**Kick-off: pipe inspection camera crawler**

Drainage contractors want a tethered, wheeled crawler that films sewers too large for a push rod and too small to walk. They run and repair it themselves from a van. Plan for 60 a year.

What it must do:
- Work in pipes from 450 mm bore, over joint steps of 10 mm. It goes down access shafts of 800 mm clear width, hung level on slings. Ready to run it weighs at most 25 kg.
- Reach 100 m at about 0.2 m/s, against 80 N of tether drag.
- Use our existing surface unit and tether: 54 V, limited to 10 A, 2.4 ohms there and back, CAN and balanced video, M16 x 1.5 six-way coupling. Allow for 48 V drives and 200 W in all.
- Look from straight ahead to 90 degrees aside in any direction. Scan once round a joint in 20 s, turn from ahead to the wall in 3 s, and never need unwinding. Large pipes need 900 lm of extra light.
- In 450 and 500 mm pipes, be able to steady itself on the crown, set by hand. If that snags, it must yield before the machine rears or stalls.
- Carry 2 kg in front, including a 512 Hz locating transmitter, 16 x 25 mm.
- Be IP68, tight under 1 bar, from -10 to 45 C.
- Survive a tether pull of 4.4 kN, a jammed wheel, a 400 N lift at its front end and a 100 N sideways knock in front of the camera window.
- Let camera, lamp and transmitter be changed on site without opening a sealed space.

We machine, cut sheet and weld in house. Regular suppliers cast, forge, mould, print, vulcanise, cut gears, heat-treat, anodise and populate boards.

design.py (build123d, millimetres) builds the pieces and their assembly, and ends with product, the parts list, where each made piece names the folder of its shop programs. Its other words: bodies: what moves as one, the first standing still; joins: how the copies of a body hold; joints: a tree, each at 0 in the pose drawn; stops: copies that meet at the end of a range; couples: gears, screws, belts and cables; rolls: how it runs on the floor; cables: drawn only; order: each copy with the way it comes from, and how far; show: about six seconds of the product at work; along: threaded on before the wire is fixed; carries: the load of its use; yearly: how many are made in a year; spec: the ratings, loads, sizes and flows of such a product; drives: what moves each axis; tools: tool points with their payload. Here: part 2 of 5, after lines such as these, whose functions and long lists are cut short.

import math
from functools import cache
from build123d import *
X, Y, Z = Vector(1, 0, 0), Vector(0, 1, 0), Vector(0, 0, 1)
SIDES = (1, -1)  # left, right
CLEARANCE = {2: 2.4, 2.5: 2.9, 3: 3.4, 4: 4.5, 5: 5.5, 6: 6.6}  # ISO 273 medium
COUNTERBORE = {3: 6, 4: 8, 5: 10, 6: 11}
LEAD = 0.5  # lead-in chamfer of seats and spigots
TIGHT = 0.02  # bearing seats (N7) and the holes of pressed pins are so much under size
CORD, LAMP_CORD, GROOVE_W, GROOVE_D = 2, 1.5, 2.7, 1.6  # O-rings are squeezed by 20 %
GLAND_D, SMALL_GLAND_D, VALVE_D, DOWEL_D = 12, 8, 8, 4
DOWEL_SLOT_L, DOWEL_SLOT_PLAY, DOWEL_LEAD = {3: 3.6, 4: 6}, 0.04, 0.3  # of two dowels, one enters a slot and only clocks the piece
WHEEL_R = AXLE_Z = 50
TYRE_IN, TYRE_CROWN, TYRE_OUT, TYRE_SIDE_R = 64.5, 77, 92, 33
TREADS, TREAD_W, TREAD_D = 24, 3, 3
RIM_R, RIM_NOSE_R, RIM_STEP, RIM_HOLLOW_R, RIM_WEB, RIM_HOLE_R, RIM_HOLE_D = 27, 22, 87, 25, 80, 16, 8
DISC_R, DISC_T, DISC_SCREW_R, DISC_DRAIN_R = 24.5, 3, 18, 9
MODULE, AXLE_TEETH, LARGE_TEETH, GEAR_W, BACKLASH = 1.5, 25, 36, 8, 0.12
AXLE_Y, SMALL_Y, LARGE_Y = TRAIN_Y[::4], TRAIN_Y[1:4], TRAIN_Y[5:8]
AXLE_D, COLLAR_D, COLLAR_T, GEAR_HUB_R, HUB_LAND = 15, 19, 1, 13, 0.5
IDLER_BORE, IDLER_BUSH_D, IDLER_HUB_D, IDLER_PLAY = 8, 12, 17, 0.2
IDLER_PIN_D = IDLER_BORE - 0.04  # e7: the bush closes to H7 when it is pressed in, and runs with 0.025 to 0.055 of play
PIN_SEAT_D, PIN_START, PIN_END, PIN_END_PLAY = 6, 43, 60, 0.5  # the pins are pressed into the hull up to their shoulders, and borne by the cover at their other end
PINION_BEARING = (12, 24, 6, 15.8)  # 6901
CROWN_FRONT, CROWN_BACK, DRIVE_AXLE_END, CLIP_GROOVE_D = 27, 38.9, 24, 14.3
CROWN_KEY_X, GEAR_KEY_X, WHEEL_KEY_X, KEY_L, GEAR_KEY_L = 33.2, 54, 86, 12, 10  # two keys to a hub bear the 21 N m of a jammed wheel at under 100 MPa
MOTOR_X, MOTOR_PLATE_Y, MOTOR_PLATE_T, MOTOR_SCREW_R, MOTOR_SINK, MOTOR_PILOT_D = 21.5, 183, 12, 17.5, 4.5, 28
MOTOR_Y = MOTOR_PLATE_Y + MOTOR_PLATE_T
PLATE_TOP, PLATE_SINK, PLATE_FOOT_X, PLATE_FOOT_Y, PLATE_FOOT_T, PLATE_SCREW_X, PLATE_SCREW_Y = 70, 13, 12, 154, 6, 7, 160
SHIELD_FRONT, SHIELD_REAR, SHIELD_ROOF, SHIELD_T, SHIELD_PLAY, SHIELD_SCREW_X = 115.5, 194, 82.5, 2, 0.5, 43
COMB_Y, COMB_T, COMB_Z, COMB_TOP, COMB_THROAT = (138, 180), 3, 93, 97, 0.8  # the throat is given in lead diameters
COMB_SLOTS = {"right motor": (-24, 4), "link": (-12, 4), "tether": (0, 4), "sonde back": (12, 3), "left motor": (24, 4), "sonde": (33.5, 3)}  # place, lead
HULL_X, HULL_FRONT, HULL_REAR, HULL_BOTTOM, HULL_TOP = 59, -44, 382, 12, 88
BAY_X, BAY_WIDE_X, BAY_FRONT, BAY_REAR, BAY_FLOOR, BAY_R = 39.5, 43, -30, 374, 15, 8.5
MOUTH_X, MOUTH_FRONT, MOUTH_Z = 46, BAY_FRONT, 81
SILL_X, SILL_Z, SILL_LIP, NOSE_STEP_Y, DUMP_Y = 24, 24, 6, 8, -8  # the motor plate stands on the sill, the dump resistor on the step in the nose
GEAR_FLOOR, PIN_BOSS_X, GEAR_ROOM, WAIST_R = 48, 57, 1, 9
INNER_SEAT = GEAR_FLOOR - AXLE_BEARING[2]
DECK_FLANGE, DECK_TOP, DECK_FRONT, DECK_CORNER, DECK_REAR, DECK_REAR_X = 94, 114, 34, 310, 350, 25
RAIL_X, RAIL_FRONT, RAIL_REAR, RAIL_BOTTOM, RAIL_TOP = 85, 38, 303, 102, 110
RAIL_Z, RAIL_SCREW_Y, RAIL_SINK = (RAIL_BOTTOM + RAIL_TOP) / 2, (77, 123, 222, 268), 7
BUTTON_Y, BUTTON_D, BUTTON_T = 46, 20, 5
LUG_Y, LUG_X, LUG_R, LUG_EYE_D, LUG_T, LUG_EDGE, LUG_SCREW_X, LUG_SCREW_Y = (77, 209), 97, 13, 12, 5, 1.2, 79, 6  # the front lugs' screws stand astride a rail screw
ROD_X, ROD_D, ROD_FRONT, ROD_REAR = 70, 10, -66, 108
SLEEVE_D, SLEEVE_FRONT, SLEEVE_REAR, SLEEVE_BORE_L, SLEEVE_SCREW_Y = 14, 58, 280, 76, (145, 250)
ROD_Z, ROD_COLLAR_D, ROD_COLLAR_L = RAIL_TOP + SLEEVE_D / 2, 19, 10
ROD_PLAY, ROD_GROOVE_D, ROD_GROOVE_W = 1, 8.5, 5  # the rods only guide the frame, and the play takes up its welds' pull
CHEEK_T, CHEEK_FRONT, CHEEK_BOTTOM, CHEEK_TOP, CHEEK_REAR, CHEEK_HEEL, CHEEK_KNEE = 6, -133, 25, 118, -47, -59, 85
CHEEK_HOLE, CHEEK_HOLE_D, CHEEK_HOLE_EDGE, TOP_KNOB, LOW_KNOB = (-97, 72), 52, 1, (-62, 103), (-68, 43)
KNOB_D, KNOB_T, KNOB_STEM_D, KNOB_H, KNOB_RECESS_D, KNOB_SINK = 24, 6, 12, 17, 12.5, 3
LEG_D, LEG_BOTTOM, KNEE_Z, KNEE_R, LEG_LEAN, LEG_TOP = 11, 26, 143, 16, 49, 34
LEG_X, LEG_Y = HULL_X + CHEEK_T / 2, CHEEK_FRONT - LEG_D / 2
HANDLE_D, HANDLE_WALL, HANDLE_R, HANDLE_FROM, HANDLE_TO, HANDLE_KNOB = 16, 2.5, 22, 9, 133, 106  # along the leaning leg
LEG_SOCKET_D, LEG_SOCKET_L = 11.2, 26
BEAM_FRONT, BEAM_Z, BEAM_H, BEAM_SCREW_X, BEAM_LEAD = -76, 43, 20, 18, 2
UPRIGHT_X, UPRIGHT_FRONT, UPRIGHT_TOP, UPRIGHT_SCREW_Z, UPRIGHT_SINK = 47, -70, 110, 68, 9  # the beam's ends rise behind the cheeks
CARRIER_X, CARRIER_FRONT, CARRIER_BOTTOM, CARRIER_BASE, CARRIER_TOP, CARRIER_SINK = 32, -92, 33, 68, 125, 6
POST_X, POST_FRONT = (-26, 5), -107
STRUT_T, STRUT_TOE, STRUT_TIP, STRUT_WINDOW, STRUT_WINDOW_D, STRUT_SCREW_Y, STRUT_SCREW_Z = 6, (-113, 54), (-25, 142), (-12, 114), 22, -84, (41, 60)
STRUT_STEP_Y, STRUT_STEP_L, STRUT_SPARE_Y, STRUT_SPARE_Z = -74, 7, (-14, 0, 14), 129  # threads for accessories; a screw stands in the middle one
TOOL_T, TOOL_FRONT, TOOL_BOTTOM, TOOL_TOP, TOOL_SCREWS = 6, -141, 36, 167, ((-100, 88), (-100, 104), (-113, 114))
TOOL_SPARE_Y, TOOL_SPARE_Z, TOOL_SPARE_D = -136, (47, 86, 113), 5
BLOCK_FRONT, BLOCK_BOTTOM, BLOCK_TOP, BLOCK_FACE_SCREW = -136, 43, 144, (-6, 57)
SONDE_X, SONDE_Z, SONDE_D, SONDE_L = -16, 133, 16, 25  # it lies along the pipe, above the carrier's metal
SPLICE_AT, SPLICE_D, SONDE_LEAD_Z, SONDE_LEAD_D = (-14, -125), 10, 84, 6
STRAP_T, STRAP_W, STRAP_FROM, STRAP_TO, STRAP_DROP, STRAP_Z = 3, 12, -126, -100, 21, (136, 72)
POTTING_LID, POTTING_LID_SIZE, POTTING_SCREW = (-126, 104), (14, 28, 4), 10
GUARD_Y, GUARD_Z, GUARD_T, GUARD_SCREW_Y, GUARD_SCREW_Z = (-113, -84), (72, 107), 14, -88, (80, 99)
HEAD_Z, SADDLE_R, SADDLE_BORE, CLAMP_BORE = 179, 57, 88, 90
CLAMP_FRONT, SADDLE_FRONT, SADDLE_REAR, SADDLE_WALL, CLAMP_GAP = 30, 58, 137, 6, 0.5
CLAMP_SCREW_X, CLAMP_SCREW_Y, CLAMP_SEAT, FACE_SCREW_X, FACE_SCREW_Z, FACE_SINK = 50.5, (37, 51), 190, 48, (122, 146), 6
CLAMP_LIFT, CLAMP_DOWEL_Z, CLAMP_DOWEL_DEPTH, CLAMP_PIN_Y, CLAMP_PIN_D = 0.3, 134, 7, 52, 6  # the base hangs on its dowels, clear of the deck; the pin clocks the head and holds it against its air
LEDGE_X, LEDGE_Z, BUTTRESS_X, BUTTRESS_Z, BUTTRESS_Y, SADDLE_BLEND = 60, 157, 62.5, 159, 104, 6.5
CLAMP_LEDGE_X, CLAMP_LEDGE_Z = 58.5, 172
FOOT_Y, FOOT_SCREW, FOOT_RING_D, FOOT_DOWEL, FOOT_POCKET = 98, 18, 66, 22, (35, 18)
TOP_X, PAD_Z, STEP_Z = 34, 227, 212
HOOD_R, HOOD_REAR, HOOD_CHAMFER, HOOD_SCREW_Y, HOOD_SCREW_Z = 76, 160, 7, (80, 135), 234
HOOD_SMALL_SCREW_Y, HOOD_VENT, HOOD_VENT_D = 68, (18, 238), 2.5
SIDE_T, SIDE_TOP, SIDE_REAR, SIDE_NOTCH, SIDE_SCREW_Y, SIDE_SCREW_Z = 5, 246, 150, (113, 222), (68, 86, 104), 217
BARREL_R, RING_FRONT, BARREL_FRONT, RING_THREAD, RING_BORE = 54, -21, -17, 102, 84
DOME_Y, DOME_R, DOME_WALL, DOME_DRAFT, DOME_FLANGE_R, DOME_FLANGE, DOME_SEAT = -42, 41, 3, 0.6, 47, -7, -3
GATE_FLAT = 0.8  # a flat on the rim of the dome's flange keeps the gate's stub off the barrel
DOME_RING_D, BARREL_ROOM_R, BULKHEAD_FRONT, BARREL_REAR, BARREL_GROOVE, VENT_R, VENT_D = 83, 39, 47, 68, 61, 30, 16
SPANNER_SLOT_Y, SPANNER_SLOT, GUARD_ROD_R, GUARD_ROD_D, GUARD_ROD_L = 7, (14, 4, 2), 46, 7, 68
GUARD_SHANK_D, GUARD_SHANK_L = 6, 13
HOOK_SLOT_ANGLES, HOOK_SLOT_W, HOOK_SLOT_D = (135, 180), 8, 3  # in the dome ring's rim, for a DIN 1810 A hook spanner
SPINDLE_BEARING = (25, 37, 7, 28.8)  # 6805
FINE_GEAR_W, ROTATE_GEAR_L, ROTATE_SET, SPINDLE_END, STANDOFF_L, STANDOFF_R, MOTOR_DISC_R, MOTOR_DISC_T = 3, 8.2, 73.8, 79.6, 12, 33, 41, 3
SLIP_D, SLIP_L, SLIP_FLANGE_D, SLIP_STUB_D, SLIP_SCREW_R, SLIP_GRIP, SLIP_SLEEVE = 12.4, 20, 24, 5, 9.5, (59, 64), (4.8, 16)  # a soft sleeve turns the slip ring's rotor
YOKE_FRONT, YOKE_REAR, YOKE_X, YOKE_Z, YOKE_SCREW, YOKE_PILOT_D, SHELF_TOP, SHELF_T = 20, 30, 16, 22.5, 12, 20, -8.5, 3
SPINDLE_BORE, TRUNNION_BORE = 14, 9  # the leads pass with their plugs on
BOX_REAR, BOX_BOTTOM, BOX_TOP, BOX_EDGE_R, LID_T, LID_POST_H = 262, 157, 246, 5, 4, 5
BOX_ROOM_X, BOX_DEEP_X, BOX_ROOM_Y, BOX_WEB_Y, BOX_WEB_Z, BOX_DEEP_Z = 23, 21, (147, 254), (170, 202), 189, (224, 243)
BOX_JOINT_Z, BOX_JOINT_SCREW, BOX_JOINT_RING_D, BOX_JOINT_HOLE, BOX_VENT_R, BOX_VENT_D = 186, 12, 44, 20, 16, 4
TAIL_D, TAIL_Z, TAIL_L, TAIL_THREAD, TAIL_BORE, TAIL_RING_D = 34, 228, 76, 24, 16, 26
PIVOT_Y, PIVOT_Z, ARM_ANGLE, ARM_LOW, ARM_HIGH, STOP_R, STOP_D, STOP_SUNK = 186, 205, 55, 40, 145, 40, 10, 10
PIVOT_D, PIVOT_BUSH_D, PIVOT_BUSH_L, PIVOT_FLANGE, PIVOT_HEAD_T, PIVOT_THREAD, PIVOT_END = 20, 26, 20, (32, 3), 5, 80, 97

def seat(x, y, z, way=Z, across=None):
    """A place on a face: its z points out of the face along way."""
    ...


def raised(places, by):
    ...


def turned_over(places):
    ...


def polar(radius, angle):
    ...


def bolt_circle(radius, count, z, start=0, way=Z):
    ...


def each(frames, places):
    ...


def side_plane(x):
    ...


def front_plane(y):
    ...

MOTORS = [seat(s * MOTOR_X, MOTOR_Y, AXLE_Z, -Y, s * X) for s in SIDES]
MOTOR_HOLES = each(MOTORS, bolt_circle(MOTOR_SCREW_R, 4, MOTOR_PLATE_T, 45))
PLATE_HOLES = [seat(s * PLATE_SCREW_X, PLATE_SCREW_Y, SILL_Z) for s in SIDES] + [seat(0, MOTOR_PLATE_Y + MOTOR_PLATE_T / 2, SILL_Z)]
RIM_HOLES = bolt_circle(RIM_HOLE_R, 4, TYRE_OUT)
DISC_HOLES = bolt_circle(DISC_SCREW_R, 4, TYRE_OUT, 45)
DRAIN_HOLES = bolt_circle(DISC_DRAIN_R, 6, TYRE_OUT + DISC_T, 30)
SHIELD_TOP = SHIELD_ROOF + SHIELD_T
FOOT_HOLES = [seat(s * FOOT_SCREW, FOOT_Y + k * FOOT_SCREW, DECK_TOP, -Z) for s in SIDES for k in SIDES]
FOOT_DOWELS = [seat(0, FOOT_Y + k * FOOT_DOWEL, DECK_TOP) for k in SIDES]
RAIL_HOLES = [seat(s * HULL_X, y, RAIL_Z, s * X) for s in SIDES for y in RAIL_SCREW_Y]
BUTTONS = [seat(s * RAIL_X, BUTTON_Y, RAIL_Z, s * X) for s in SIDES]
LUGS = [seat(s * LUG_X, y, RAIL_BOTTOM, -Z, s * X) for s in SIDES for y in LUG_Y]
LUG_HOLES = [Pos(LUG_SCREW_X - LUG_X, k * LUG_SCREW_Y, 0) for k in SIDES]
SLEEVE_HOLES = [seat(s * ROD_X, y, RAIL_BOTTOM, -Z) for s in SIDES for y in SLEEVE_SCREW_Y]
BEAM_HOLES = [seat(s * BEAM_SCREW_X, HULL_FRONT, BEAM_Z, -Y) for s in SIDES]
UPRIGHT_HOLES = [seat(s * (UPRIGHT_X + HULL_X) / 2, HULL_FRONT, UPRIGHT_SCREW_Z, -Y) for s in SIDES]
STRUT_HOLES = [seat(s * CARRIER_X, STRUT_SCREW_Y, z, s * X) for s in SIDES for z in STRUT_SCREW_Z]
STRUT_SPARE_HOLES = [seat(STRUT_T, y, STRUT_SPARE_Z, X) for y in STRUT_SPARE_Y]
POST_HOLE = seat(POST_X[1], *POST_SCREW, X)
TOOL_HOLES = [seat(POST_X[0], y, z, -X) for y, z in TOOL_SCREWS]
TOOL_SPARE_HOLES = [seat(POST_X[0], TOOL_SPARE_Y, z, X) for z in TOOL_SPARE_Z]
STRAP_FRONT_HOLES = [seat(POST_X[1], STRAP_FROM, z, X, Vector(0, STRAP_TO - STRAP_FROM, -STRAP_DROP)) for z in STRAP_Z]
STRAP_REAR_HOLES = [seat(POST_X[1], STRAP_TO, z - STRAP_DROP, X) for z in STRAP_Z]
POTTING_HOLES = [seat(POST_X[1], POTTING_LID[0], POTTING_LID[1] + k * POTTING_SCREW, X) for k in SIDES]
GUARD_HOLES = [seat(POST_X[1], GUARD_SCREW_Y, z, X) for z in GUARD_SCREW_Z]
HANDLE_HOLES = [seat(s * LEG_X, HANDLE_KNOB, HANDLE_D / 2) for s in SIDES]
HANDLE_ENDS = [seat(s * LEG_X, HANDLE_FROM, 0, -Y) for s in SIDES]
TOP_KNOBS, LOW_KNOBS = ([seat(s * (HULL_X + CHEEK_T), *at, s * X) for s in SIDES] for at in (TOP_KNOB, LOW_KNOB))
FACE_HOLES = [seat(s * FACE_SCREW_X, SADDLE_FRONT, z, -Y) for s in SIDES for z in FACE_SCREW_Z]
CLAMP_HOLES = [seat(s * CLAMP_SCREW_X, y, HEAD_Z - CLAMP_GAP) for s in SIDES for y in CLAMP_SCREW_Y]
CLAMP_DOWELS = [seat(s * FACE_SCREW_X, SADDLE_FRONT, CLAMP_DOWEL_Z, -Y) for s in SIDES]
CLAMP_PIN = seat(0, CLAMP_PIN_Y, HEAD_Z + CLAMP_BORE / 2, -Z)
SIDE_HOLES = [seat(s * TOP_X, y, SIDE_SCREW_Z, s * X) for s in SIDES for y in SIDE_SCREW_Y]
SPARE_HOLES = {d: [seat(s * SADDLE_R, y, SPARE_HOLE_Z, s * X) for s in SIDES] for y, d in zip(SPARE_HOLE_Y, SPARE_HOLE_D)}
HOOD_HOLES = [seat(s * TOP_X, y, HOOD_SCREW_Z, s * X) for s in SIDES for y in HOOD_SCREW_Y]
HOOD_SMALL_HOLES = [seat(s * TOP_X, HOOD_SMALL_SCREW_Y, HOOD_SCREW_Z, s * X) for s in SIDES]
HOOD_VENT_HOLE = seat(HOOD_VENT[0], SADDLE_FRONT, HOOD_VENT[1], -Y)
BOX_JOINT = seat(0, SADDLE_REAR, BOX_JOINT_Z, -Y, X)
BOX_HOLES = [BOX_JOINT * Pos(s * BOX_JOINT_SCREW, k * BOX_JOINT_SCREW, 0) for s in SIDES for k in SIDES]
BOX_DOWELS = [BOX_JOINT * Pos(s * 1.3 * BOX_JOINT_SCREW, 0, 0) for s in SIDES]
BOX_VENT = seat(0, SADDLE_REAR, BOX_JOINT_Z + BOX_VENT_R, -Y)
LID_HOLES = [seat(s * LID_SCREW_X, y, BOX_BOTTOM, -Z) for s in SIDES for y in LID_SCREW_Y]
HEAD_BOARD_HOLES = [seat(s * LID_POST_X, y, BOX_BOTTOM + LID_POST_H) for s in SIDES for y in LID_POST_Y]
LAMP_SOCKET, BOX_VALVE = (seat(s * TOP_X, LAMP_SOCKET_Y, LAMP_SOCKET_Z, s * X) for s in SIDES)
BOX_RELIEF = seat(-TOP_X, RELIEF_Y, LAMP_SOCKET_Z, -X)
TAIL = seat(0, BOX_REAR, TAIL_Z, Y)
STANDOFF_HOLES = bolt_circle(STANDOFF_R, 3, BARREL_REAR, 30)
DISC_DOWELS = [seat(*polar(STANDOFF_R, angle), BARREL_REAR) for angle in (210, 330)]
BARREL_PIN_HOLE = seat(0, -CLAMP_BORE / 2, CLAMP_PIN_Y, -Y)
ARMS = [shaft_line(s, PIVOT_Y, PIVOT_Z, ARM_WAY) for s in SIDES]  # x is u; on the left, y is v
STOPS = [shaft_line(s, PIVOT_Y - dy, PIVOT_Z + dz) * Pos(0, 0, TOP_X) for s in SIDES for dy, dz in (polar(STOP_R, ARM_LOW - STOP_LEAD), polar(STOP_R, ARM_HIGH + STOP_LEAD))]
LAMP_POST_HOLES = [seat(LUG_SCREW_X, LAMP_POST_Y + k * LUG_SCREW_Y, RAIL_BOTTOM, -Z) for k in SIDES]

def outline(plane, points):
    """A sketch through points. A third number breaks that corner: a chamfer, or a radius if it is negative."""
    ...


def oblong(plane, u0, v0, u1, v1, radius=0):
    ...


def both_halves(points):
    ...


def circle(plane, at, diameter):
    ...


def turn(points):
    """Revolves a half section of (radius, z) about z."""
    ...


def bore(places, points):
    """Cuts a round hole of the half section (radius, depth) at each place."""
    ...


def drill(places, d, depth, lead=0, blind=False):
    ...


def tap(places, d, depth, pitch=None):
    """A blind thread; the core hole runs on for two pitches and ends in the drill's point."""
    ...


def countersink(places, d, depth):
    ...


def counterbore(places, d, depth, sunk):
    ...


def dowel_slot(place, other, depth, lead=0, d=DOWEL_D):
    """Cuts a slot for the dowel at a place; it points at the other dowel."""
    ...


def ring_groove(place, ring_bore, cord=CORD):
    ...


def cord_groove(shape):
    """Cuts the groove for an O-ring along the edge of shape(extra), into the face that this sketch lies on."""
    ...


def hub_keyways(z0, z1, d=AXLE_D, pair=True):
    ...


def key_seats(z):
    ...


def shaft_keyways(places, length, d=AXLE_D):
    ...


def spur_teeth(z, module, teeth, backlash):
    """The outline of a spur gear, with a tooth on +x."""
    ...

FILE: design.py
@cache
def make_motor_plate():
    half, seat_r, width, pilot = BAY_WIDE_X - 0.05, (PINION_BEARING[1] - TIGHT) / 2, PINION_BEARING[2], MOTOR_PILOT_D / 2 + 0.05
    with BuildPart() as plate:
        extrude(outline(front_plane(MOTOR_Y), both_halves([(half, SILL_Z, 6), (half, PLATE_TOP, 6)])), MOTOR_PLATE_T)
        extrude(oblong(Plane.XY.offset(SILL_Z), -PLATE_FOOT_X, PLATE_FOOT_Y, PLATE_FOOT_X, MOTOR_PLATE_Y), PLATE_FOOT_T)
        # the pinion's bearing takes the mesh's force and centres the motor, whose pilot has play
        bore(raised(MOTORS, MOTOR_PLATE_T), [(seat_r + LEAD, 0), (seat_r, LEAD), (seat_r, width), (10, width), (10, MOTOR_PLATE_T)])
        drill(turned_over(MOTORS), 2 * pilot, 2.5, 0.3)
        counterbore(MOTOR_HOLES, 4, MOTOR_PLATE_T, MOTOR_SINK)
        drill(raised(PLATE_HOLES[:2], PLATE_FOOT_T), CLEARANCE[4], PLATE_FOOT_T)
        counterbore(raised(PLATE_HOLES[2:], PLATE_TOP - SILL_Z), 4, PLATE_TOP - SILL_Z, PLATE_SINK)
    return plate.part


@cache
def make_gear_guard():
    wide, narrow, long = MOUTH_X - SHIELD_PLAY, BAY_WIDE_X - SHIELD_PLAY, SHIELD_REAR - SHIELD_FRONT
    fence = BAY_X - SHIELD_PLAY
    with BuildPart() as guard:  # with the motor plate it shuts the bevel gears off from board and leads
        roof = [(BAY_X, SHIELD_ROOF), (BAY_X, MOUTH_Z), (wide, MOUTH_Z, LEAD), (wide, SHIELD_TOP), (fence, SHIELD_TOP), (fence, COMB_TOP), (fence - SHIELD_T, COMB_TOP), (fence - SHIELD_T, SHIELD_TOP)]
        extrude(outline(front_plane(SHIELD_REAR), both_halves(roof)), long)
        for y, bottom in ((SHIELD_FRONT + SHIELD_T, BAY_FLOOR), (SHIELD_REAR, PLATE_TOP)):
            extrude(outline(front_plane(y), both_halves([(narrow, bottom + SHIELD_PLAY, 1), (narrow, SHIELD_ROOF)])), SHIELD_T)
        for y in COMB_Y:
            with BuildSketch(front_plane(y + COMB_T / 2)) as comb:
                add(oblong(Plane.XY, -fence, SHIELD_TOP, fence, COMB_TOP))
                for x, d in COMB_SLOTS.values():
                    throat, high = COMB_THROAT * d / 2, COMB_TOP - COMB_Z
                    mouth = outline(Plane.XY, both_halves([(throat, 0), (throat, high - 1), (throat + 1, high)]))
                    with Locations((x, COMB_Z)):
                        Circle(d / 2 + 0.1, mode=Mode.SUBTRACT)
                        add(mouth, mode=Mode.SUBTRACT)
            extrude(comb.sketch, COMB_T)
        with BuildSketch(Plane.XY.offset(MOUTH_Z)):  # the screws' slots, open to the sides
            with Locations(*[(s * wide, AXLE_Y[1]) for s in SIDES]):
                SlotCenterToCenter(2 * (wide - SHIELD_SCREW_X), CLEARANCE[3])
        extrude(amount=SHIELD_TOP - MOUTH_Z, mode=Mode.SUBTRACT)
    return guard.part


@cache
def make_towing_eye():
    with BuildPart() as eye:  # as large as a DIN 580 M10
        turn([(0, 8), (2.8, 8), (12.25, 3.6), (12.5, 3.6), (12.5, 0), (3.9, 0), (3.9, -3), (5, -3), (5, -17, 1.1), (0, -17)])
        with Locations(Location((0, 0, 22.5), (90, 0, 0))):
            Torus(17.5, 5)
    return eye.part


def axle_section(start, groove=()):
    r, collar = AXLE_D / 2, COLLAR_D / 2
    return [(0, start), (r, start, LEAD), *groove, (r, HULL_X), (collar, HULL_X), (collar, HULL_X + COLLAR_T), (r, HULL_X + COLLAR_T), (r, TYRE_OUT, 0.9), (0, TYRE_OUT)]


GEAR_X = (GEAR_FLOOR + PIN_BOSS_X) / 2
AXLE_KEYS, CROWN_KEY = [(GEAR_KEY_X, GEAR_KEY_L), (WHEEL_KEY_X, KEY_L)], (CROWN_KEY_X - 2, KEY_L + 4)  # place, length; the outer keyways run out at the ends
SMALL_IDLER_HOLES, LARGE_IDLER_HOLES = (bolt_circle(radius, count, GEAR_X + GEAR_W / 2) for radius, count in ((11.8, 8), (16, 6)))


@cache
def make_axle():
    with BuildPart() as axle:
        turn(axle_section(INNER_SEAT))
        for z, length in AXLE_KEYS:
            shaft_keyways(key_seats(z), length)
        tap([Pos(0, 0, TYRE_OUT)], 5, 11)
    return axle.part


@cache
def make_drive_axle():
    r, floor = AXLE_D / 2, CLIP_GROOVE_D / 2
    with BuildPart() as axle:
        turn(axle_section(DRIVE_AXLE_END, [(r, CROWN_FRONT - 1.1), (floor, CROWN_FRONT - 1.1), (floor, CROWN_FRONT), (r, CROWN_FRONT)]))  # DIN 471 groove
        for z, length in [CROWN_KEY, *AXLE_KEYS]:
            shaft_keyways(key_seats(z), length)
        tap([Pos(0, 0, TYRE_OUT)], 5, 11)
    return axle.part


def spur_gear(teeth, bore_d, hub):
    """Teeth on a hub of that half section, in the gear pocket."""
    start, end = hub[0][1], hub[-1][1]
    with BuildPart() as gear:
        extrude(spur_teeth(GEAR_X - GEAR_W / 2, MODULE, teeth, BACKLASH), GEAR_W)
        turn([(0, start), *hub, (0, end)])
        bore([Pos(0, 0, end)], [(bore_d / 2 + 0.3, 0), (bore_d / 2, 0.3), (bore_d / 2, end - start - 0.3), (bore_d / 2 + 0.3, end - start)])
    return gear.part


@cache
def make_axle_gear():
    land = GEAR_FLOOR + HUB_LAND
    with BuildPart() as gear:
        add(spur_gear(AXLE_TEETH, AXLE_D, [(COLLAR_D / 2, GEAR_FLOOR), (COLLAR_D / 2, land), (GEAR_HUB_R, land), (GEAR_HUB_R, HULL_X)]))
        hub_keyways(GEAR_FLOOR, HULL_X)
    return gear.part


IDLER_HUB = [(IDLER_HUB_D / 2, GEAR_FLOOR + IDLER_PLAY), (IDLER_HUB_D / 2, PIN_BOSS_X - IDLER_PLAY)]


@cache
def make_small_idler():
    with BuildPart() as gear:
        add(spur_gear(AXLE_TEETH, IDLER_BUSH_D, IDLER_HUB))
        drill(SMALL_IDLER_HOLES, 5, GEAR_W)
    return gear.part


@cache
def make_large_idler():
    with BuildPart() as gear:
        add(spur_gear(LARGE_TEETH, IDLER_BUSH_D, IDLER_HUB))
        drill(LARGE_IDLER_HOLES, 13, GEAR_W)
    return gear.part


@cache
def make_idler_pin():
    r, seat_r = IDLER_PIN_D / 2, (PIN_SEAT_D + TIGHT) / 2
    with BuildPart() as pin:
        turn([(0, PIN_START), (seat_r, PIN_START, LEAD), (seat_r, GEAR_FLOOR, -LEAD), (r, GEAR_FLOOR), (r, PIN_END, LEAD), (0, PIN_END)])
    return pin.part


@cache
def make_rim():
    r = AXLE_D / 2
    with BuildPart() as rim:
        turn([(RIM_HOLLOW_R, TYRE_IN), (RIM_R, TYRE_IN), (RIM_R, RIM_STEP), (RIM_NOSE_R, RIM_STEP), (RIM_NOSE_R, TYRE_OUT, LEAD), (r, TYRE_OUT), (r, RIM_WEB, LEAD), (RIM_HOLLOW_R, RIM_WEB)])
        hub_keyways(RIM_WEB, TYRE_OUT)
        tap(DISC_HOLES, 3, 8)
        drill(RIM_HOLES, RIM_HOLE_D, TYRE_OUT - RIM_WEB)
    return rim.part


def tyre_section(plane, sunk):
    """The half section, with the tread sunk by so much."""
    r, back, out = WHEEL_R - sunk, TYRE_IN + LEAD, TYRE_OUT - LEAD - sunk / 2  # the mould closes on the rim's ends
    with BuildSketch(plane) as sketch:
        with BuildLine():
            Polyline((r, TYRE_CROWN), (r, back + 2), (r - 2, back), (RIM_R, back), (RIM_R, RIM_STEP), (RIM_NOSE_R, RIM_STEP), (RIM_NOSE_R, out), (TYRE_SIDE_R, out))
            RadiusArc((r, TYRE_CROWN), (TYRE_SIDE_R, out), -19)
        make_face()
    return sketch.sketch


@cache
def make_tyre():
    section = Plane.XZ.shift_origin((0, 0, -TYRE_CROWN))  # its origin lies under the crown
    with BuildPart() as groove:
        extrude(oblong(section, TYRE_SIDE_R + 1, TYRE_IN - 1, WHEEL_R + 1, TYRE_OUT + 1), TREAD_W / 2, both=True)
        extrude(tyre_section(section, TREAD_D), TREAD_W, both=True, mode=Mode.SUBTRACT)
        extrude(oblong(section, 0, 0, WHEEL_R - TREAD_D, TYRE_IN + 3), TREAD_W, both=True, mode=Mode.SUBTRACT)
    with BuildPart() as tyre:
        revolve(tyre_section(section, 0), Axis.Z)
        with PolarLocations(0, TREADS, 180 / TREADS):
            add(groove.part, mode=Mode.SUBTRACT)
        revolve(outline(section, [(WHEEL_R + 0.5, TYRE_CROWN - 1.5), (WHEEL_R - 1.2, TYRE_CROWN - 0.5), (WHEEL_R - 1.2, TYRE_CROWN + 0.5), (WHEEL_R + 0.5, TYRE_CROWN + 1.5)]), Axis.Z, mode=Mode.SUBTRACT)
    return tyre.part


@cache
def make_wheel_disc():
    top = TYRE_OUT + DISC_T
    with BuildPart() as disc:
        turn([(0, TYRE_OUT), (DISC_R, TYRE_OUT), (DISC_R, top, 1), (0, top)])
        countersink(raised(DISC_HOLES, DISC_T), 3, DISC_T)
        drill([Pos(0, 0, top)], CLEARANCE[5], DISC_T)
        drill(DRAIN_HOLES, 2.5, DISC_T)
    return disc.part


# ======================================================================== side rails, front frame and sonde
def side_rail(lamp):
    with BuildPart() as rail:
        extrude(oblong(Plane.XY.offset(RAIL_BOTTOM), HULL_X, RAIL_FRONT, RAIL_X, RAIL_REAR, 2), RAIL_TOP - RAIL_BOTTOM)
        extrude(oblong(Plane.XY.offset(RAIL_TOP), HULL_X - 5, SLEEVE_FRONT - 1, ROD_X + 10, SLEEVE_FRONT + ROD_COLLAR_L + 1, 3.5), -3, mode=Mode.SUBTRACT)  # room for the collar
        counterbore(raised(RAIL_HOLES[:4], RAIL_X - HULL_X), 3, RAIL_X - HULL_X, RAIL_SINK)
        tap(BUTTONS[:1], 4, 9)
        countersink(SLEEVE_HOLES[:2], 4, RAIL_TOP - RAIL_BOTTOM)
        drill(each(LUGS[:2], LUG_HOLES), 3, RAIL_TOP - RAIL_BOTTOM)
        for a, b in ((SLEEVE_SCREW_Y[0] + 7, LUG_Y[1] - 14), (LUG_Y[0] + 14, RAIL_SCREW_Y[1] - 6)):  # lightening
            extrude(oblong(Plane.XY.offset(RAIL_BOTTOM), HULL_X + 3, a, RAIL_X - 3, b, 4.5), 5.5, mode=Mode.SUBTRACT)
        if lamp:
            drill(LAMP_POST_HOLES, 4, RAIL_TOP - RAIL_BOTTOM)
    return rail.part


@cache
def make_left_rail():
    return side_rail(lamp=True)


@cache
def make_right_rail():
    with BuildPart() as rail:
        add(mirror(side_rail(lamp=False), Plane.YZ, mode=Mode.PRIVATE))
    return rail.part


@cache
def make_lug():
    root = LUG_SCREW_X - LUG_X - 6
    with BuildPart() as lug:
        with BuildSketch() as flat:
            Circle(LUG_R)
            add(oblong(Plane.XY, root, 2 - LUG_R, 0, LUG_R - 2, 2))
            fillet([v for v in flat.vertices() if -LUG_R < v.X < -1], 4)
            Circle(LUG_EYE_D / 2, mode=Mode.SUBTRACT)
        extrude(amount=LUG_T)
        chamfer(lug.edges().filter_by(Plane.XY), LUG_EDGE)
        drill(raised(LUG_HOLES, LUG_T), CLEARANCE[3], LUG_T)
    return lug.part


@cache
def make_rail_button():
    with BuildPart() as button:
        turn([(0, 0), (BUTTON_D / 2, 0, LEAD), (BUTTON_D / 2, BUTTON_T, -1.5), (0, BUTTON_T)])
        countersink([Pos(0, 0, BUTTON_T)], 4, BUTTON_T)
    return button.part


ROD_SET = seat(ROD_COLLAR_D / 2, 0, ROD_COLLAR_L / 2, X)
SLEEVE_TAPS = [seat(-SLEEVE_D / 2, 0, y - SLEEVE_FRONT, -X) for y in SLEEVE_SCREW_Y]


@cache
def make_rod_sleeve():
    with BuildPart() as sleeve:
        extrude(circle(Plane.XY, (0, 0), SLEEVE_D), SLEEVE_REAR - SLEEVE_FRONT)
        drill([seat(0, 0, 0, -Z)], ROD_D + ROD_PLAY, SLEEVE_BORE_L, LEAD, blind=True)
        drill([ROD_SET], CLEARANCE[4], ROD_COLLAR_D / 2)
        tap(SLEEVE_TAPS, 4, 9)
    return sleeve.part


@cache
def make_rod_collar():
    r = SLEEVE_D / 2 + 0.05
    with BuildPart() as collar:
        turn([(r, 0, 0.3), (ROD_COLLAR_D / 2, 0, 1), (ROD_COLLAR_D / 2, ROD_COLLAR_L, 1), (r, ROD_COLLAR_L, 0.3)])
        drill([ROD_SET], 4, ROD_COLLAR_D / 2)
    return collar.part


@cache
def make_side_rod():
    r, start = ROD_D / 2, SLEEVE_FRONT - ROD_FRONT + (ROD_COLLAR_L - ROD_GROOVE_W) / 2
    groove = [(r, start), (ROD_GROOVE_D / 2, start), (ROD_GROOVE_D / 2, start + ROD_GROOVE_W), (r, start + ROD_GROOVE_W)]  # the set screw catches here
    with BuildPart() as rod:
        turn([(0, 0), (r, 0, 2.5), *groove, (r, ROD_REAR - ROD_FRONT, 1), (0, ROD_REAR - ROD_FRONT)])
    return rod.part


@cache
def make_cheek():
    corners = [(CHEEK_FRONT, CHEEK_BOTTOM), (CHEEK_HEEL, CHEEK_BOTTOM, -6), (CHEEK_REAR, CHEEK_KNEE, -30), (CHEEK_REAR, CHEEK_TOP, -2), (CHEEK_FRONT, CHEEK_TOP)]
    with BuildPart() as cheek:
        extrude(outline(Plane.YZ, corners), CHEEK_T)
        drill([seat(CHEEK_T, *CHEEK_HOLE, X), seat(0, *CHEEK_HOLE, -X)], CHEEK_HOLE_D, CHEEK_T, CHEEK_HOLE_EDGE)
        drill([seat(CHEEK_T, *at, X) for at in (TOP_KNOB, LOW_KNOB)], CLEARANCE[5], CHEEK_T)
    return cheek.part


@cache
def make_leg():
    rise, (up, ahead) = KNEE_Z - LEG_BOTTOM, polar(LEG_TOP, LEG_LEAN)
    with BuildPart() as leg:
        with BuildLine() as path:
            FilletPolyline((0, 0, 0), (0, 0, rise), (0, -ahead, rise + up), radius=KNEE_R)
        sweep(circle(Plane.XY, (0, 0), LEG_D), path.wire())
    return leg.part


@cache
def make_handle():
    with BuildPart() as handle:
        with BuildLine() as path:
            FilletPolyline((LEG_X, HANDLE_FROM), (LEG_X, HANDLE_TO), (-LEG_X, HANDLE_TO), (-LEG_X, HANDLE_FROM), radius=HANDLE_R)
        end = front_plane(HANDLE_FROM)
        sweep(circle(end, (LEG_X, 0), HANDLE_D) - circle(end, (LEG_X, 0), HANDLE_D - 2 * HANDLE_WALL), path.wire())
        drill(HANDLE_HOLES, 5, HANDLE_D)  # both walls are tapped
        drill(HANDLE_ENDS, LEG_SOCKET_D, LEG_SOCKET_L)
    return handle.part


@cache
def make_knob():
    under = KNOB_H - KNOB_T
    with BuildPart() as knob:
        turn([(0, 0), (KNOB_STEM_D / 2, 0), (KNOB_STEM_D / 2, under, -1), (KNOB_D / 2, under, -1.5), (KNOB_D / 2, KNOB_H, -1.5), (0, KNOB_H)])
        drill([Pos(0, 0, KNOB_H)], KNOB_RECESS_D, KNOB_SINK)
        countersink([Pos(0, 0, KNOB_H - KNOB_SINK)], 5, KNOB_H)
    return knob.part


@cache
def make_cross_beam():
    low, high, deep = BEAM_Z - BEAM_H / 2, BEAM_Z + BEAM_H / 2, HULL_FRONT - BEAM_FRONT
    with BuildPart() as beam:  # each cheek is screwed to it at top and bottom
        extrude(outline(Plane.XY.offset(low), both_halves([(HULL_X, BEAM_FRONT, BEAM_LEAD), (HULL_X, HULL_FRONT)])), BEAM_H)
        extrude(outline(front_plane(HULL_FRONT), both_halves([(HULL_X, low), (HULL_X, UPRIGHT_TOP, 2), (UPRIGHT_X, UPRIGHT_TOP, 2), (UPRIGHT_X, high, -4.5)])), HULL_FRONT - UPRIGHT_FRONT)
        for a, b in [(7 - BEAM_SCREW_X, BEAM_SCREW_X - 7)] + [(s * (BEAM_SCREW_X + 7), s * (UPRIGHT_X - 4)) for s in SIDES]:
            extrude(oblong(front_plane(HULL_FRONT), a, low + 3, b, high - 3, 4.5), deep, mode=Mode.SUBTRACT)
        drill(raised(BEAM_HOLES, deep), CLEARANCE[6], deep)
        counterbore(raised(UPRIGHT_HOLES, HULL_FRONT - UPRIGHT_FRONT), 4, HULL_FRONT - UPRIGHT_FRONT, UPRIGHT_SINK)
        tap(raised(LOW_KNOBS, -CHEEK_T), 5, 11.5)
        drill(raised(TOP_KNOBS, -CHEEK_T), 5, HULL_X - UPRIGHT_X)
    return beam.part


@cache
def make_tool_carrier():
    with BuildPart() as carrier:
        base = [(-CARRIER_X, CARRIER_BOTTOM), (CARRIER_X, CARRIER_BOTTOM), (CARRIER_X, CARRIER_BASE), (POST_X[1], CARRIER_BASE, -3.5), (POST_X[1], CARRIER_TOP), (POST_X[0], CARRIER_TOP), (POST_X[0], CARRIER_BASE, -3.5), (-CARRIER_X, CARRIER_BASE)]
        extrude(outline(front_plane(BEAM_FRONT), base), BEAM_FRONT - CARRIER_FRONT)
        extrude(oblong(front_plane(CARRIER_FRONT), POST_X[0], CARRIER_BOTTOM, POST_X[1], CARRIER_TOP), CARRIER_FRONT - POST_FRONT)
        extrude(oblong(front_plane(BEAM_FRONT), POST_X[0] + 6, CARRIER_BASE + 4, POST_X[1] - 11, CARRIER_TOP - 5, 4.5), 16, mode=Mode.SUBTRACT)  # lightening
        counterbore(raised(BEAM_HOLES, HULL_FRONT - POST_FRONT), 6, BEAM_FRONT - POST_FRONT, CARRIER_FRONT - POST_FRONT + CARRIER_SINK)
        tap(STRUT_HOLES[1::2], 4, 8)
        tap(STRUT_HOLES[::2], 4, 7)
        tap(TOOL_HOLES[:2], 5, 8)
        tap(STRAP_REAR_HOLES, 4, 10.1)
        tap(GUARD_HOLES + [POST_HOLE], 3, 7)
    return carrier.part

@cache
def make_strut():
    gap, (toe, knee), (tip, top) = 0.5, STRUT_TOE, STRUT_TIP
    under_barrel, over_beam = HEAD_Z - 45, BEAM_Z + BEAM_H / 2 + gap
    low, high = (knee + (top - knee) * (y - toe) / (tip - toe) for y in (STRUT_STEP_Y, STRUT_STEP_Y + STRUT_STEP_L))
    step = [(STRUT_STEP_Y, low), (STRUT_STEP_Y, high, -1), (STRUT_STEP_Y + STRUT_STEP_L, high)]
    corners = [(toe, CARRIER_BOTTOM, -2), (toe, knee, -3), *step, (tip, top), (RING_FRONT - 1, top), (RING_FRONT - 1, under_barrel), (CLAMP_FRONT - 2, under_barrel, -2), (CLAMP_FRONT - 2, DECK_FLANGE + gap, -2)]
    corners += [(HULL_FRONT - gap, DECK_FLANGE + gap), (HULL_FRONT - gap, over_beam, -2), (BEAM_FRONT - gap, over_beam), (BEAM_FRONT - gap, CARRIER_BOTTOM, -2)]
    with BuildPart() as strut:
        extrude(outline(Plane.YZ, corners), STRUT_T)
        drill([seat(STRUT_T, *STRUT_WINDOW, X)], STRUT_WINDOW_D, STRUT_T)
        drill([seat(STRUT_T, STRUT_SCREW_Y, z, X) for z in STRUT_SCREW_Z], CLEARANCE[4], STRUT_T)
        drill(STRUT_SPARE_HOLES, 3, STRUT_T)
    return strut.part


@cache
def make_tool_plate():
    rear = CARRIER_FRONT - 1
    with BuildPart() as plate:
        corners = [(TOOL_FRONT, TOOL_BOTTOM, -3), (rear, TOOL_BOTTOM, -2), (rear, TOOL_TOP - 32, -5), (rear - 20, TOOL_TOP, -5), (TOOL_FRONT + 9, TOOL_TOP, -5), (TOOL_FRONT, TOOL_TOP - 14, -10)]
        extrude(outline(side_plane(POST_X[0]), corners), -TOOL_T)
        drill(raised(TOOL_HOLES, TOOL_T), CLEARANCE[5], TOOL_T)
        drill(TOOL_SPARE_HOLES, TOOL_SPARE_D, TOOL_T)
    return plate.part


SONDE, SPLICE = seat(SONDE_X, POST_FRONT, SONDE_Z, Y), seat(*SPLICE_AT, BLOCK_BOTTOM, -Z)
SONDE_LEAD, POTTING_WAY = seat(POST_X[1], SPLICE_AT[1], SONDE_LEAD_Z, X), seat(POST_X[1], *POTTING_LID, X)
BLOCK_FACE_HOLE = seat(BLOCK_FACE_SCREW[0], BLOCK_FRONT, BLOCK_FACE_SCREW[1], -Y)
# the splice's chamber, the lead's way in and the window under the lid are all filled with resin: place, diameter, depth
POTTED_WAYS = [(SPLICE, SPLICE_D, SONDE_Z - BLOCK_BOTTOM - 3), (SONDE_LEAD, SONDE_LEAD_D + 2, POST_X[1] - SPLICE_AT[0]), (POTTING_WAY, 7, POST_X[1] - SPLICE_AT[0])]


@cache
def make_sonde_block():
    with BuildPart() as block:
        extrude(outline(front_plane(POST_FRONT), [(POST_X[0], BLOCK_BOTTOM), (POST_X[1], BLOCK_BOTTOM, -3), (POST_X[1], BLOCK_TOP, -3), (POST_X[0], BLOCK_TOP)]), POST_FRONT - BLOCK_FRONT)
        drill([SONDE], SONDE_D + 0.2, SONDE_L, LEAD)
        for place, d, depth in POTTED_WAYS:
            drill([place], d, depth)
        tap([BLOCK_FACE_HOLE], 3, 7)
        tap(STRAP_FRONT_HOLES, 4, 10.1)
        tap(POTTING_HOLES, 3, 7)
        tap(TOOL_HOLES[2:], 5, 11)
    return block.part


@cache
def make_strap():
    long = math.hypot(STRAP_TO - STRAP_FROM, STRAP_DROP)
    with BuildPart() as strap:
        with BuildSketch():
            SlotCenterPoint((long / 2, 0), (0, 0), STRAP_W)
            with Locations((0, 0), (long, 0)):
                Circle(CLEARANCE[4] / 2, mode=Mode.SUBTRACT)
        extrude(amount=STRAP_T)
    return strap.part


@cache
def make_potting_lid():
    (y, z), (wide, high, thick) = POTTING_LID, POTTING_LID_SIZE
    with BuildPart() as lid:
        extrude(oblong(side_plane(POST_X[1]), y - wide / 2, z - high / 2, y + wide / 2, z + high / 2, 1), thick)
        drill(raised(POTTING_HOLES, thick), CLEARANCE[3], thick)
    return lid.part


@cache
def make_lead_guard():
    with BuildPart() as guard:
        extrude(oblong(side_plane(POST_X[1]), GUARD_Y[0], GUARD_Z[0], GUARD_Y[1], GUARD_Z[1], 1.5), GUARD_T)
        counterbore(raised(GUARD_HOLES, GUARD_T), 3, GUARD_T, 4)
    return guard.part


# ======================================================================== saddle, clamp, hood and rear housing
def saddle_section(y, wide, shoulder):
    """A round top on a base that stands out to wide below the height shoulder."""
    step = [(wide, shoulder), (SADDLE_R, shoulder + 1.6 * (wide - SADDLE_R), -SADDLE_BLEND)]
    with BuildSketch(front_plane(y)) as sketch:
        add(outline(Plane.XY, both_halves([(wide, DECK_TOP), *step, (SADDLE_R, HEAD_Z)])))
        with Locations((0, HEAD_Z)):
            Circle(SADDLE_R)
    return sketch.sketch


@cache
def make_saddle():
    long = SADDLE_REAR - SADDLE_FRONT
    with BuildPart() as saddle:
        extrude(saddle_section(SADDLE_REAR, LEDGE_X, LEDGE_Z), long)
        extrude(saddle_section(SADDLE_REAR, BUTTRESS_X, BUTTRESS_Z), SADDLE_REAR - BUTTRESS_Y)
        extrude(oblong(front_plane(SADDLE_REAR), -SADDLE_R, STEP_Z, SADDLE_R, HEAD_Z + SADDLE_R), long, mode=Mode.SUBTRACT)
        extrude(oblong(front_plane(SADDLE_REAR), -TOP_X, STEP_Z, TOP_X, PAD_Z), long)  # pad for hood and side plates
        drill([seat(0, SADDLE_FRONT, HEAD_Z, -Y)], SADDLE_BORE, long - SADDLE_WALL, 1)
        for s in SIDES:  # lightening
            extrude(outline(front_plane(SADDLE_REAR), [(s * 3, DECK_TOP + 3, -6.5), (s * 59.5, DECK_TOP + 3, -6.5), (s * 59.5, 168, -6.5)]), 16, mode=Mode.SUBTRACT)
            extrude(outline(front_plane(SADDLE_REAR), [(s * 15, DECK_TOP + 3, -6.5), (s * 57, DECK_TOP + 3, -6.5), (s * 57, 165, -6.5)]), 58, mode=Mode.SUBTRACT)
        drill([seat(0, FOOT_Y, DECK_TOP, -Z)], *FOOT_POCKET)
        tap(FACE_HOLES, 5, 9)
        tap(FOOT_HOLES, 5, 10)
        drill(turned_over(FOOT_DOWELS) + CLAMP_DOWELS, DOWEL_D - TIGHT, 8, 0.3, blind=True)
        tap(SIDE_HOLES, 3, 6)
        for d, places in SPARE_HOLES.items():  # for accessories
            tap(places, d, 7)
        ring_groove(BOX_JOINT * Rot(180, 0, 0), BOX_JOINT_RING_D)
        drill(turned_over([BOX_JOINT]), BOX_JOINT_HOLE, SADDLE_WALL)
        drill(turned_over([BOX_VENT]), BOX_VENT_D, SADDLE_WALL)
        drill(turned_over(BOX_HOLES), CLEARANCE[4], SADDLE_WALL)
        drill(turned_over(BOX_DOWELS[1:]), DOWEL_D, SADDLE_WALL, DOWEL_LEAD)
        dowel_slot(*turned_over(BOX_DOWELS), SADDLE_WALL, DOWEL_LEAD)
    return saddle.part


def clamp_half(low, high):
    with BuildPart() as half:
        extrude(saddle_section(SADDLE_FRONT, CLAMP_LEDGE_X, CLAMP_LEDGE_Z), SADDLE_FRONT - CLAMP_FRONT)
        drill([seat(0, CLAMP_FRONT, HEAD_Z, -Y)], CLAMP_BORE, SADDLE_FRONT - CLAMP_FRONT)  # the barrel's seal passes it without touching
        extrude(oblong(front_plane(SADDLE_FRONT), -2 * SADDLE_R, low, 2 * SADDLE_R, high), SADDLE_FRONT - CLAMP_FRONT, mode=Mode.INTERSECT)
    return half.part


@cache
def make_clamp_base():
    with BuildPart() as base:
        add(clamp_half(DECK_TOP + CLAMP_LIFT, HEAD_Z - CLAMP_GAP))
        counterbore(raised(FACE_HOLES, SADDLE_FRONT - CLAMP_FRONT), 5, SADDLE_FRONT - CLAMP_FRONT, FACE_SINK)
        tap(CLAMP_HOLES, 4, 10)
        drill(turned_over(CLAMP_DOWELS[1:]), DOWEL_D, CLAMP_DOWEL_DEPTH, DOWEL_LEAD, blind=True)
        dowel_slot(*turned_over(CLAMP_DOWELS), CLAMP_DOWEL_DEPTH, DOWEL_LEAD)
        for s in SIDES:  # lightening
            extrude(outline(front_plane(SADDLE_FRONT), [(s * 2, DECK_TOP + 3, -4.5), (s * 41, DECK_TOP + 3, -4.5), (s * 41, 153, -4.5), (s * 22, 136), (s * 2, 131, -4.5)]), SADDLE_FRONT - CLAMP_FRONT - 4, mode=Mode.SUBTRACT)
    return base.part


@cache
def make_clamp_cap():
    with BuildPart() as cap:
        add(clamp_half(HEAD_Z + CLAMP_GAP, 2 * HEAD_Z))
        with BuildSketch(Plane.XY.offset(CLAMP_SEAT)):  # the screws' seats, open to the sides
            with Locations(*[(s * SADDLE_R, y) for s in SIDES for y in CLAMP_SCREW_Y]):
                SlotCenterToCenter(2 * (SADDLE_R - CLAMP_SCREW_X), COUNTERBORE[4])
        extrude(amount=SADDLE_R, mode=Mode.SUBTRACT)
        drill(raised(CLAMP_HOLES, CLAMP_SEAT - HEAD_Z + CLAMP_GAP), CLEARANCE[4], CLAMP_SEAT - HEAD_Z)
        drill(raised([CLAMP_PIN], 1), CLAMP_PIN_D - TIGHT, 9.5, blind=True)
    return cap.part


@cache
def make_hood():
    with BuildPart() as hood:
        revolve(outline(Plane.YZ, [(SADDLE_FRONT, HEAD_Z), (SADDLE_FRONT, HEAD_Z + HOOD_R, HOOD_CHAMFER), (HOOD_REAR, HEAD_Z + HOOD_R), (HOOD_REAR, HEAD_Z)]).rotate(Axis((0, 0, HEAD_Z), Y), 90), Axis((0, 0, HEAD_Z), -Y), 180)
        extrude(oblong(Plane.XY.offset(PAD_Z), -TOP_X, 0, TOP_X, 2 * HOOD_REAR), HOOD_R, mode=Mode.INTERSECT)
        for half, front, rear, deep in ((TOP_X - 12, SADDLE_FRONT + 7, HOOD_REAR - 3, 22), (TOP_X - 3, HOOD_SCREW_Y[0] + 6, HOOD_SCREW_Y[1] - 6, 19)):  # lightening
            extrude(oblong(Plane.XY.offset(PAD_Z), -half, front, half, rear, 6.5), deep, mode=Mode.SUBTRACT)
        tap(HOOD_HOLES, 4, 8)
        tap(HOOD_SMALL_HOLES, 3, 6)
        drill([HOOD_VENT_HOLE], HOOD_VENT_D, 12)
    return hood.part


@cache
def make_left_side_plate():
    notch_y, notch_z = SIDE_NOTCH
    with BuildPart() as plate:
        extrude(outline(side_plane(TOP_X), [(SADDLE_FRONT, STEP_Z), (notch_y, STEP_Z), (notch_y, notch_z, -1), (SIDE_REAR, notch_z, -1), (SIDE_REAR, SIDE_TOP, -1), (SADDLE_FRONT, SIDE_TOP, -1)]), SIDE_T)
        countersink(raised(HOOD_HOLES[:2], SIDE_T), 4, SIDE_T)
        countersink(raised(SIDE_HOLES[:3] + HOOD_SMALL_HOLES[:1], SIDE_T), 3, SIDE_T)
    return plate.part


@cache
def make_right_side_plate():
    with BuildPart() as plate:
        add(mirror(make_left_side_plate(), Plane.YZ, mode=Mode.PRIVATE))
    return plate.part


def lid_seal_line(extra):
    gap = 2.4 + extra
    return oblong(Plane((0, 0, BOX_BOTTOM), x_dir=X, z_dir=-Z), -BOX_ROOM_X - gap, -BOX_ROOM_Y[1] - gap, BOX_ROOM_X + gap, -BOX_ROOM_Y[0] + gap, BAY_R + gap)


@cache
def make_rear_housing():
    floor = Plane.XY.offset(BOX_BOTTOM)
    with BuildPart() as box:
        extrude(outline(front_plane(BOX_REAR), both_halves([(TOP_X, BOX_BOTTOM), (TOP_X, BOX_TOP, -BOX_EDGE_R)])), BOX_REAR - SADDLE_REAR)
        extrude(oblong(Plane.XY.offset(PAD_Z), -TOP_X, SADDLE_REAR, TOP_X, HOOD_REAR), BOX_TOP - PAD_Z, mode=Mode.SUBTRACT)  # the hood lies here
        # the board's room, and a deep pocket before and behind the pivot
        for half, front, rear, top in ((BOX_ROOM_X, *BOX_ROOM_Y, BOX_WEB_Z), (BOX_DEEP_X, BOX_ROOM_Y[0], BOX_WEB_Y[0], BOX_DEEP_Z[0]), (BOX_DEEP_X, BOX_WEB_Y[1], BOX_ROOM_Y[1], BOX_DEEP_Z[1])):
            extrude(oblong(floor, -half, front, half, rear, BAY_R), top - BOX_BOTTOM, mode=Mode.SUBTRACT)
        cord_groove(lid_seal_line)
        bore([ARMS[0] * Pos(0, 0, TOP_X)], [(PIVOT_BUSH_D / 2 + LEAD, 0), (PIVOT_BUSH_D / 2, LEAD), (PIVOT_BUSH_D / 2, 2 * TOP_X - LEAD), (PIVOT_BUSH_D / 2 + LEAD, 2 * TOP_X)])
        drill(STOPS, STOP_D - TIGHT, STOP_SUNK, 0.3)
        tap(LID_HOLES, 3, 7)
        wall = BOX_ROOM_Y[0] - SADDLE_REAR
        drill([BOX_JOINT], GLAND_D, wall)  # the head's socket
        drill([BOX_VENT], BOX_VENT_D, wall)  # head and housing share their air, and its pressure sensor
        drill(BOX_HOLES, 4, wall + 1)
        drill(BOX_DOWELS, DOWEL_D - TIGHT, 7, 0.3, blind=True)
        drill([LAMP_SOCKET], GLAND_D, TOP_X - BOX_ROOM_X + 1)
        drill([BOX_VALVE, BOX_RELIEF], VALVE_D, TOP_X - BOX_ROOM_X + 1)
        ring_r, rear_wall = TAIL_RING_D / 2 + CORD + 0.5, BOX_REAR - BOX_ROOM_Y[1]
        bore([TAIL], [(ring_r, 0), (ring_r, GROOVE_D), (TAIL_THREAD / 2, GROOVE_D), (TAIL_THREAD / 2, rear_wall + 6)])
    return box.part


@cache
def make_housing_lid():
    with BuildPart() as lid:
        extrude(oblong(Plane.XY.offset(BOX_BOTTOM), -TOP_X, SADDLE_REAR + 0.5, TOP_X, BOX_REAR, 1), -LID_T)
        for hole in HEAD_BOARD_HOLES:
            extrude(circle(Plane(hole), (0, 0), 7), -LID_POST_H)
        tap(HEAD_BOARD_HOLES, 3, 5.5)
        drill(raised(LID_HOLES, LID_T), CLEARANCE[3], LID_T)
    return lid.part


@cache
def make_rear_barrel():
    r, thread, spigot = TAIL_D / 2, TAIL_THREAD / 2, BOX_ROOM_Y[1] - BOX_REAR
    with BuildPart() as barrel:
        turn([(TAIL_BORE / 2, spigot), (thread, spigot, 1), (thread, -3), (thread - 1.1, -3), (thread - 1.1, 0), (r, 0), (r, TAIL_L, -8), (GLAND_D / 2, TAIL_L), (GLAND_D / 2, TAIL_L - 10), (TAIL_BORE / 2, TAIL_L - 10.7)])
    return barrel.part


# ======================================================================== camera head
@cache
def make_camera_barrel():
    # the clamp holds the neck; the spigot only seals, and has play in the saddle
    neck, spigot, groove, seat_r, wide = CLAMP_BORE / 2 - 0.02, SADDLE_BORE / 2 - 0.1, SADDLE_BORE / 2 - GROOVE_D, (SPINDLE_BEARING[1] - TIGHT) / 2, SPINDLE_BEARING[2]
    outside = [(RING_THREAD / 2, BARREL_FRONT + 0.2, LEAD), (BARREL_R, BARREL_FRONT + 0.2, 0.3), (BARREL_R, CLAMP_FRONT, 1), (neck, CLAMP_FRONT), (neck, SADDLE_FRONT - 0.5, LEAD), (spigot, SADDLE_FRONT - 0.5)]
    outside += [(spigot, BARREL_GROOVE), (groove, BARREL_GROOVE), (groove, BARREL_GROOVE + GROOVE_W), (spigot, BARREL_GROOVE + GROOVE_W), (spigot, BARREL_REAR, 1)]
    seats = [(seat_r, BARREL_REAR, LEAD), (seat_r, BARREL_REAR - wide), (seat_r - 2, BARREL_REAR - wide), (seat_r - 2, BULKHEAD_FRONT + wide), (seat_r, BULKHEAD_FRONT + wide), (seat_r, BULKHEAD_FRONT, LEAD)]
    recess = [(BARREL_ROOM_R, CLAMP_FRONT - 4), (BARREL_R - 4, CLAMP_FRONT - 4), (BARREL_R - 4, DOME_SEAT + 5), (BARREL_ROOM_R, DOME_SEAT + 5)]
    inside = [(BARREL_ROOM_R, BULKHEAD_FRONT), *recess, (BARREL_ROOM_R, DOME_SEAT), (DOME_FLANGE_R + 0.3, DOME_SEAT), (DOME_FLANGE_R + 0.3, DOME_SEAT - 3)]
    inside += [(RING_THREAD / 2 + 0.3, DOME_SEAT - 3), (RING_THREAD / 2 + 0.3, DOME_SEAT - 6), (RING_THREAD / 2, DOME_SEAT - 6)]
    with BuildPart() as barrel:
        turn(outside + seats + inside)
        ring_groove(seat(0, 0, DOME_SEAT, -Z), DOME_RING_D)
        drill(bolt_circle(VENT_R, 6, BARREL_REAR), VENT_D, BARREL_REAR - BULKHEAD_FRONT)  # the dry air passes here
        tap(STANDOFF_HOLES, 3, 7)
        drill(DISC_DOWELS, DOWEL_D - TIGHT, 8.5, 0.3, blind=True)
        drill([BARREL_PIN_HOLE], CLAMP_PIN_D + 0.1, 4.5, blind=True)
        with BuildSketch(Plane(seat(0, -BARREL_R, SPANNER_SLOT_Y, -Y, X))):
            SlotOverall(*SPANNER_SLOT[:2])
        extrude(amount=-SPANNER_SLOT[2], mode=Mode.SUBTRACT)
    return barrel.part


GUARD_ROD_SEAT = seat(0, GUARD_ROD_R, RING_FRONT, -Z)  # at the ring's lowest point, out of the picture of the walls


@cache
def make_dome_ring():
    r, thread = RING_BORE / 2, RING_THREAD / 2
    with BuildPart() as ring:
        turn([(r, RING_FRONT, LEAD), (BARREL_R, RING_FRONT, 1), (BARREL_R, BARREL_FRONT), (thread - 1.1, BARREL_FRONT), (thread - 1.1, BARREL_FRONT + 3), (thread, BARREL_FRONT + 3), (thread, DOME_FLANGE, 1), (r, DOME_FLANGE, LEAD)])
        drill([GUARD_ROD_SEAT], GUARD_SHANK_D + 0.03, DOME_FLANGE - RING_FRONT, 0.3)
        for angle in HOOK_SLOT_ANGLES:
            slot = oblong(Plane.XY.offset(RING_FRONT), BARREL_R - HOOK_SLOT_D, -HOOK_SLOT_W / 2, BARREL_R + 3, HOOK_SLOT_W / 2, 1.6)
            extrude(slot.rotate(Axis.Z, angle), BARREL_FRONT - RING_FRONT, mode=Mode.SUBTRACT)
    return ring.part


def dome_section(inner, outer, flange_r):
    with BuildSketch(Plane.XZ) as sketch:
        with BuildLine():
            CenterArc((0, DOME_Y), outer, 0, -90)
            CenterArc((0, DOME_Y), inner, 0, -90)
            Line((0, DOME_Y - outer), (0, DOME_Y - inner))
            Polyline((outer, DOME_Y), (outer + DOME_DRAFT, DOME_FLANGE), (flange_r - 0.1, DOME_FLANGE), (flange_r, DOME_SEAT), (inner + DOME_DRAFT, DOME_SEAT), (inner, DOME_Y))
        make_face()
        fillet(sketch.vertices().sort_by_distance((outer, DOME_FLANGE, 0))[0], 0.8)
    return sketch.sketch


@cache
def make_dome():
    with BuildPart() as dome:
        revolve(dome_section(DOME_R - DOME_WALL, DOME_R, DOME_FLANGE_R), Axis.Z)
        flat = DOME_FLANGE_R - GATE_FLAT
        extrude(outline(Plane.XZ, [(flat - 0.1, DOME_FLANGE), (DOME_FLANGE_R + 1, DOME_FLANGE), (DOME_FLANGE_R + 1, DOME_SEAT), (flat, DOME_SEAT)]), DOME_R, both=True, mode=Mode.SUBTRACT)
    return dome.part


@cache
def make_guard_rod():
    r, shank_r = GUARD_ROD_D / 2, GUARD_SHANK_D / 2
    with BuildPart() as rod:  # its plain shank is bonded into the dome ring
        turn([(0, -GUARD_SHANK_L), (shank_r, -GUARD_SHANK_L, LEAD), (shank_r, 0, -0.3), (r, 0), (r, GUARD_ROD_L, -2.5), (0, GUARD_ROD_L)])
    return rod.part


FLANGE_HOLES = bolt_circle(math.sqrt(2) * YOKE_SCREW, 4, YOKE_REAR + 4, 45)
ROTATE_SET_SEAT = seat(SPINDLE_BEARING[0] / 2 - 0.5, 0, ROTATE_SET, X)
SLEEVE_SEAT_D = SLIP_SLEEVE[1] - 0.2


@cache
def make_spindle():
    r, clip = SPINDLE_BEARING[0] / 2, BARREL_REAR + ROTATE_GEAR_L
    outside = [(YOKE_PILOT_D / 2 - 0.02, YOKE_REAR - 2, 0.3), (YOKE_PILOT_D / 2 - 0.02, YOKE_REAR), (21, YOKE_REAR), (21, YOKE_REAR + 4), (13.8, YOKE_REAR + 4), (13.8, BULKHEAD_FRONT), (r, BULKHEAD_FRONT)]
    outside += [(r, clip), (11.95, clip), (11.95, clip + 1.3), (r, clip + 1.3), (r, SPINDLE_END, 0.3)]  # DIN 471 groove
    inside = [(SLEEVE_SEAT_D / 2, SPINDLE_END, LEAD), (SLEEVE_SEAT_D / 2, SLIP_GRIP[0]), (SPINDLE_BORE / 2, SLIP_GRIP[0]), (SPINDLE_BORE / 2, YOKE_REAR - 2)]
    with BuildPart() as spindle:
        turn(outside + inside)
        drill(FLANGE_HOLES, CLEARANCE[3], 4)
        extrude(oblong(Plane(ROTATE_SET_SEAT.position, x_dir=Y, z_dir=X), -8, -2, 8, 2), 1, mode=Mode.SUBTRACT)  # flat for the set screw
    return spindle.part
